Hand-over note: visit to a builder of control cabinets

The customer needs a top-hat mounting rail (DIN rail) for one standard cabinet. Breakers, terminals and relays of any make clip onto it. He takes 100,000 a year, all one length.

**Fit**
- Devices have feet for the IEC 60715 TH 35 profile: 35 ±0.3 mm over the lips, lip edges 1 ±0.04 mm thick, 27 ±0.2 mm outside the walls. The standard has it 7.5 or 15 mm deep, and the cabinet has room for either.
- The feet have a recess of 35.1 to 35.6 mm, a slot for the lip of 1.1 to 2 mm, and hooks reaching 1 to 3.5 mm behind it. All should seat fully.
- A row is 30 devices of 18 mm and two end clamps of 10 mm. Wiring ducts stand 600 mm apart.
- It goes on a flat steel plate with the customer's M5 or M6 screws and washers up to 12 mm across. Holes are marked out by hand and may be 5 mm off along the rail. Each screw costs him fitting time.

**Loads**
- A full row weighs 4 kg, acting 50 mm in front of the plate. It may drop 0.5 mm at most, or the breakers foul the cover's cut-out.
- A fitter may tug at a device, which puts up to 100 N on one lip. Nothing may stay bent.
- The rail is also the earth bar of its terminals: 3 kA for one second. Contact faces must conduct as delivered.

**Surroundings**
Dry, heated halls. No rust on the faces that carry devices for ten years. No burrs where devices clip on.

**Mass and price**
400 g at most, as freight is charged by weight. Aim for 0.90 dollars ex works, tooling included.

**Our shop**
We are a sheet-metal and presswork shop. We have no roll-forming line, our largest press is 630 t, and there is no labour for hand finishing.

---

**What the cabinet asks of the rail**

The row needs 30 × 18 + 2 × 10 = 560 mm, and the ducts allow 600 mm. Three cases size the section:

- Earth fault: bare steel that may reach 150 °C takes about 50 A/mm² for one second. So 3,000 / 50 = 60 mm² of steel is needed at the narrowest place.
- Hanging row: 40 N at 50 mm in front of the plate twists the rail with 40 × 50 = 2,000 N·mm.
- Tug: 100 N on one lip, through a foot 18 mm wide.

**Choosing a section that carries 3 kA and still fits a 1.1 mm slot**

1. **Steel.** An aluminium extrusion would give thick walls and thin lips in one step. But aluminium is a third as stiff, so in the same section the estimated drop of 0.2 mm in steel becomes about 0.6 mm, over the limit. Thicker walls would mend that, but the shop would have to buy the extrusion in. Stainless steel costs more than a dry hall justifies.

2. **15 mm deep, with web and walls of 1.5 mm.** The section has 84.3 mm² of steel. A slot takes out 7.2 × 1.5 = 10.8 mm², which leaves 73.5 mm².
   - At 7.5 mm deep, both walls lose 7.5 × 1.5 mm, which leaves about 51 mm². That is too little.
   - At 15 mm deep but 1 mm thick all over, about 53 mm² is left across a slot. That also fails.
   - In 2 mm strip a rail 15 mm deep would weigh about 450 g, over the limit. One 7.5 mm deep would just carry the current, with about 62 mm², but its lips would have to be pressed to half their thickness.

3. **Lips thinned to 1 mm.** The tightest feet have a slot of 1.1 mm, so a lip of 1.5 mm does not enter. The web and walls keep 1.5 mm for the fault current, and only the lips are pressed thinner, from behind. Their front faces stay 15 mm above the back. The metal thins through the upper bend, from an inside radius of 0.6 mm to an outside radius of 2.1 mm.

4. **Room for the hooks.** Each lip stands out (35 − 27) / 2 = 4 mm from the wall. A root radius of 1.2 mm would leave only 2.8 mm outside it, and longer hooks would run into the radius. With a slot of 1.1 mm, a square hook would stop at about 3.3 mm. The root radius is therefore 0.6 mm. The profile's width tolerances would also let a lip stand out only 3.75 mm, so the rail keeps to closer limits: 35 to 35.1 mm over the lips, which suits the tightest recess, 26.8 to 27 mm outside the walls, and at least 4 mm for each lip. At the tip of a 3.5 mm hook even the thickest lip then takes up 1.04 + 0.6 − √(0.6² − 0.1²) = 1.05 mm, which a slot of 1.1 mm clears.

5. **Lip strength.** Take the 100 N at the lip's very edge, with no help from the steel beside the foot. The worst section lies a little way into the bend, about 3.78 mm from the edge and 1.023 mm thick: 100 × 3.78 / (18 × 1.023² / 6) = 120 MPa. Where the lip is thinnest, 0.96 mm, and longest, 35.1 − 26.8 − 4 = 4.3 mm with the other lip at its least, this rises to 100 × 4.07 / (18 × 0.984² / 6) = 140 MPa. The standard for DX51D guarantees no yield strength, so 140 MPa is assumed. That leaves nothing to spare, and a test on one coil says little about the next. Before release the strip must be changed to a grade with a guaranteed yield strength well above this, such as S250GD, and the lip tested.

**Holding the row level on hand-marked holes**

6. **A row of slots.** Round clearance holes cannot absorb an error of 5 mm. Slots 18 mm long let an M6 screw sit (18 − 6) / 2 = 6 mm either way. They are 7.2 mm wide, which gives an M6 screw 0.6 mm of play each side. At 6.2 mm it would have only 0.1 mm, too little for holes marked out by hand. A 12 mm washer bears on 2.4 mm of web at each side. At a pitch of 25 mm, 7 mm of web remains between slots.

7. **Length 585 mm.** This is 23 pitches plus 5 mm at each end. One pitch less gives 560 mm, with nothing to spare for the row. At 585 mm the row has 25 mm spare and the ducts 15 mm. There are 22 closed slots, and each end cut crosses the straight part of one more. The cut is square and has 7.2 mm less web to shear.

8. **Three screws.** Two would save fitting time, but the row is then estimated to drop 1.2 mm. A third in the middle brings this to about 0.2 mm. It also shortens the span for the tug. With the slots' play the longest span is about 290 mm, and the section modulus across a slot is 224 mm³. Bending is 100 × 290 / 4 / 224 = 32 MPa, against 59 MPa over the 525 mm between end screws. With twist added, the estimate is 74 MPa on three screws, still to be tested.

9. **Heads in the trough.** The trough is 24 mm wide and 13.5 mm deep. An M6 pan head and washer stand about 6.2 mm high, well behind the devices.

**Making thick walls and thin lips without a roll former**

10. **Progressive die, then a coining die.** Laser cutting and a press brake need little tooling. But four bends a rail make 400,000 handled strokes a year, and the brake does not thin the lips. Two dies suit the volume and serve the price aim. The price of this choice is that they make one length only.

11. **Zinc-coated coil, DX51D.** The coat comes with the strip, so there is no plating step, and zinc conducts where paint would insulate. The inside bend at the web is one thickness, 1.5 mm, so that the zinc does not craze.

12. **Edges rounded by the press.** The coining stroke presses the lips' edges to a radius of 0.2 mm. This removes the burr without hand work.

**Making the rail**

1. Feed levelled coil, 1.5 mm thick and about 615 mm wide. The rail lies across it, so the bends cross the rolling direction.
2. Pierce the slots flat. Their edges lie 6.9 mm from where the bends start, over four thicknesses, so bending does not distort them.
3. Cut the long edges free. The blank is about 55.7 mm wide, to be confirmed at die try-out. It hangs by the ends of its web on a carrier at each side.
4. Form the lips, then the walls, overbent for springback. The lips are still short and 1.5 mm thick.
5. Cut off both ends through a slot.
6. Coin the lips to 1 mm, as planned in one stroke. They spread outward against shoulders 35.05 mm apart. The same stroke sets the 0.6 mm root radius and squares the walls. At about 1,350 N/mm² on the flat backs of the lips, 2 × 3.4 × 585 mm², about 550 t is estimated. The root radii widen this to 2 × 4 × 585 mm² and about 640 t, over the 630 t press. The die must therefore be changed to coin one lip at a time, at about 320 t.
7. Gauge width, height, how far each lip stands out, lip thickness and zinc.

**Bought parts**

None beyond the coil. Screws, washers, end clamps and the earth terminal are the customer's.

**Fitting it in the cabinet**

1. Mark holes at 30, 305 and 555 mm from one end. No slot lies at mid-length, so the middle screw sits 12.5 mm to one side.
2. Lay the web on the plate and fit the three screws loosely, each with a 12 mm washer.
3. Align the rail and tighten.
4. Fit an earth terminal with its own wire to the cabinet's earth stud, and check continuity.
5. Clip on the devices and close the row with end clamps.

**Check against the brief**

| Target | Verdict |
|---|---|
| TH 35 profile | Met at nominal size: 35, 27 and 1 mm. Tolerances to be gauged at try-out |
| All feet seat fully | Met within the closer limits, 1.05 mm taken up in a slot of 1.1 mm; limits to be gauged at try-out |
| Row of 560 mm, ducts 600 mm apart | Met, 585 mm |
| M5 or M6 screws, washers to 12 mm | Met if the hand-marked holes lie in line within about 1.2 mm for M6; M5 needs the 12 mm washer |
| Holes 5 mm off along the rail | Met, 6 mm either way with M6 |
| Drop of 0.5 mm at most | To be tested; estimate 0.2 mm on three screws |
| 100 N tug, no lasting bend | To be tested; 120 MPa at the lip, up to 140 MPa where it is thinnest and longest, against an assumed 140 MPa; needs strip with a guaranteed yield strength |
| 3 kA for one second | Met by the rail, 73.5 mm² against 60 |
| Conducting contact faces | Met, unpainted zinc, with bare steel at the lips' edges |
| Ten years without rust | To be tested |
| No burrs where devices clip | To be tested at try-out; edges coined to 0.2 mm |
| 400 g | Met, 354 g |
| 0.90 dollars | Not costed; served by coated coil, two dies and no hand work |
| Press of 630 t | Missed if both lips are coined at once, about 640 t; die to be changed |

Weak spots, the last two still open:

- An M5 screw has 1.1 mm of play each side across the slot. It needs a 12 mm washer, as one of 10 mm, off centre, could bear on only 5 − 1.1 − 3.6 = 0.3 mm of web at one side.
- Three M5 screws have about 3 × 14.2 = 43 mm² of steel, too little for the fault current. Hence the wired earth terminal.
- Cut edges, the lips' edges among them, have no zinc of their own and rely on the coat beside them. Coining also thins the zinc on the lips by about a third. The root radius of 0.6 mm, well under one thickness, may craze it, so the rust test must take in that bend. If rust shows on the faces that carry devices, the rail must be zinc-plated after coining.
- Thinning the lips by a third in one stroke is severe. It relies on the metal flowing to a free edge. If lips crack at try-out, each must be thinned in steps.

design.py (build123d, millimetres) builds the pieces and their assembly, and ends with product, the parts list, where each made piece names the folder of its shop programs. Its other words: bodies: what moves as one, the first standing still; order: each copy with the way it comes from, and how far; stands: false if it is held, hung or bolted down; mounted: what a wall, door or bench holds; part_of: the larger machine; carries: the load of its use; yearly: how many are made in a year; spec: the ratings, loads, sizes and flows of such a product.

FILE: design.py
from math import dist

from build123d import *


# Section: deep DIN rail. The DIN foot of a device clips over its lips, which have
# the width, height and edge thickness of IEC 60715 TH 35-15.
WIDTH = 35  # +0.1/-0 over the lips, each of which stands out at least 4 from the wall
HEIGHT = 15  # from the back to the lips' front face
TROUGH = 27  # +0/-0.2 outside the walls
THICKNESS = 1.5  # web and walls
BEND_RADIUS = 1.5  # inside, between web and walls
LIP_THICKNESS = 1  # +-0.04 at the edge; the whole lip is coined to it from behind
LIP_RADIUS = 0.6  # inside, behind the lips, where it leaves room for long hooks
EDGE_RADIUS = 0.2  # coined on the lips' edges, which must be free of burr
LENGTH = 585

# Slots for M5 or M6 fixing screws; the first and the last run out at the ends
SLOT_WIDTH = 7.2  # leaves an M6 screw 0.6 at each side, for holes marked out by hand
SLOT_LENGTH = 18
SLOT_PITCH = 25
SLOT_COUNT = 24

MATERIAL = "galvanised steel DX51D"  # zinc-coated strip with bare cut edges


def corners(section, across, height):
    """The two corners of the section that lie so far apart at that height."""
    return section.vertices().filter_by(lambda v: dist((abs(v.X), v.Y), (across / 2, height)) < 0.01)


def hat_section():
    """The top-hat section across y, its back on z = 0 and its lips up."""
    channel = TROUGH - 2 * THICKNESS
    lip_rear = HEIGHT - LIP_THICKNESS
    standing = (Align.CENTER, Align.MIN)
    with BuildSketch(Plane.XZ) as section:
        # Trough and lips, less the channel
        Rectangle(TROUGH, HEIGHT, align=standing)
        with Locations((0, lip_rear)):
            Rectangle(WIDTH, LIP_THICKNESS, align=standing)
        with Locations((0, THICKNESS)):
            Rectangle(channel, HEIGHT, align=standing, mode=Mode.SUBTRACT)
        # Bends at the web, outside and inside
        fillet(corners(section, TROUGH, 0), BEND_RADIUS + THICKNESS)
        fillet(corners(section, channel, THICKNESS), BEND_RADIUS)
        # Bends at the lips, through which the wall thins evenly to the lip
        fillet(corners(section, channel, HEIGHT), LIP_RADIUS + THICKNESS)
        fillet(corners(section, TROUGH, lip_rear), LIP_RADIUS)
        # Edges that hooks and catches ride over
        fillet(corners(section, WIDTH, HEIGHT) + corners(section, WIDTH, lip_rear), EDGE_RADIUS)
    return section.sketch


def make_rail():
    """The slotted rail along y."""
    with BuildPart() as rail:
        extrude(hat_section(), amount=LENGTH / 2, both=True)
        # Row of slots on the web's centre line
        with BuildSketch():
            with GridLocations(0, SLOT_PITCH, 1, SLOT_COUNT):
                SlotOverall(SLOT_LENGTH, SLOT_WIDTH, rotation=90)
        extrude(amount=THICKNESS, mode=Mode.SUBTRACT)
    return rail.part


if __name__ == "__main__":
    rail = make_rail()
    assembly = Compound(children=[
        Location((0, 0, 0)) * rail,  # Rail-1
    ])

product = {
    "name": f"Slotted top-hat DIN rail {WIDTH} x {HEIGHT} x {LENGTH}",
    "yearly": 100000,
    "pieces": {"Rail": {"folder": "rail", "material": MATERIAL, "finish": "zinc steel"}},
    "bodies": {"rail": ["Rail-1"]},
    "order": [{"put": ["Rail-1"]}],
    "part_of": "control cabinet",
    "stands": False,
    "mounted": ["Rail-1"],  # held only by the cabinet's three M6 screws, near each end and in the middle
    # On the wall x points down; a full row of breakers hangs 50 in front of the back and also twists the rail
    "carries": [{"on": ["Rail-1"], "newtons": 40, "way": [1, 0, 0]}],
    "spec": {
        "size": [WIDTH, LENGTH, HEIGHT],
        "grams": 354,
        "mates": [["Rail-1", "DIN rail"]],
        "ka": 3,  # for one second, as the earth bar of its terminals
        "loads": [{"on": "Rail-1", "newtons": 100, "way": [0, 0, 1], "at": [WIDTH / 2, 0, HEIGHT]}],  # a pull on a device
    },
}
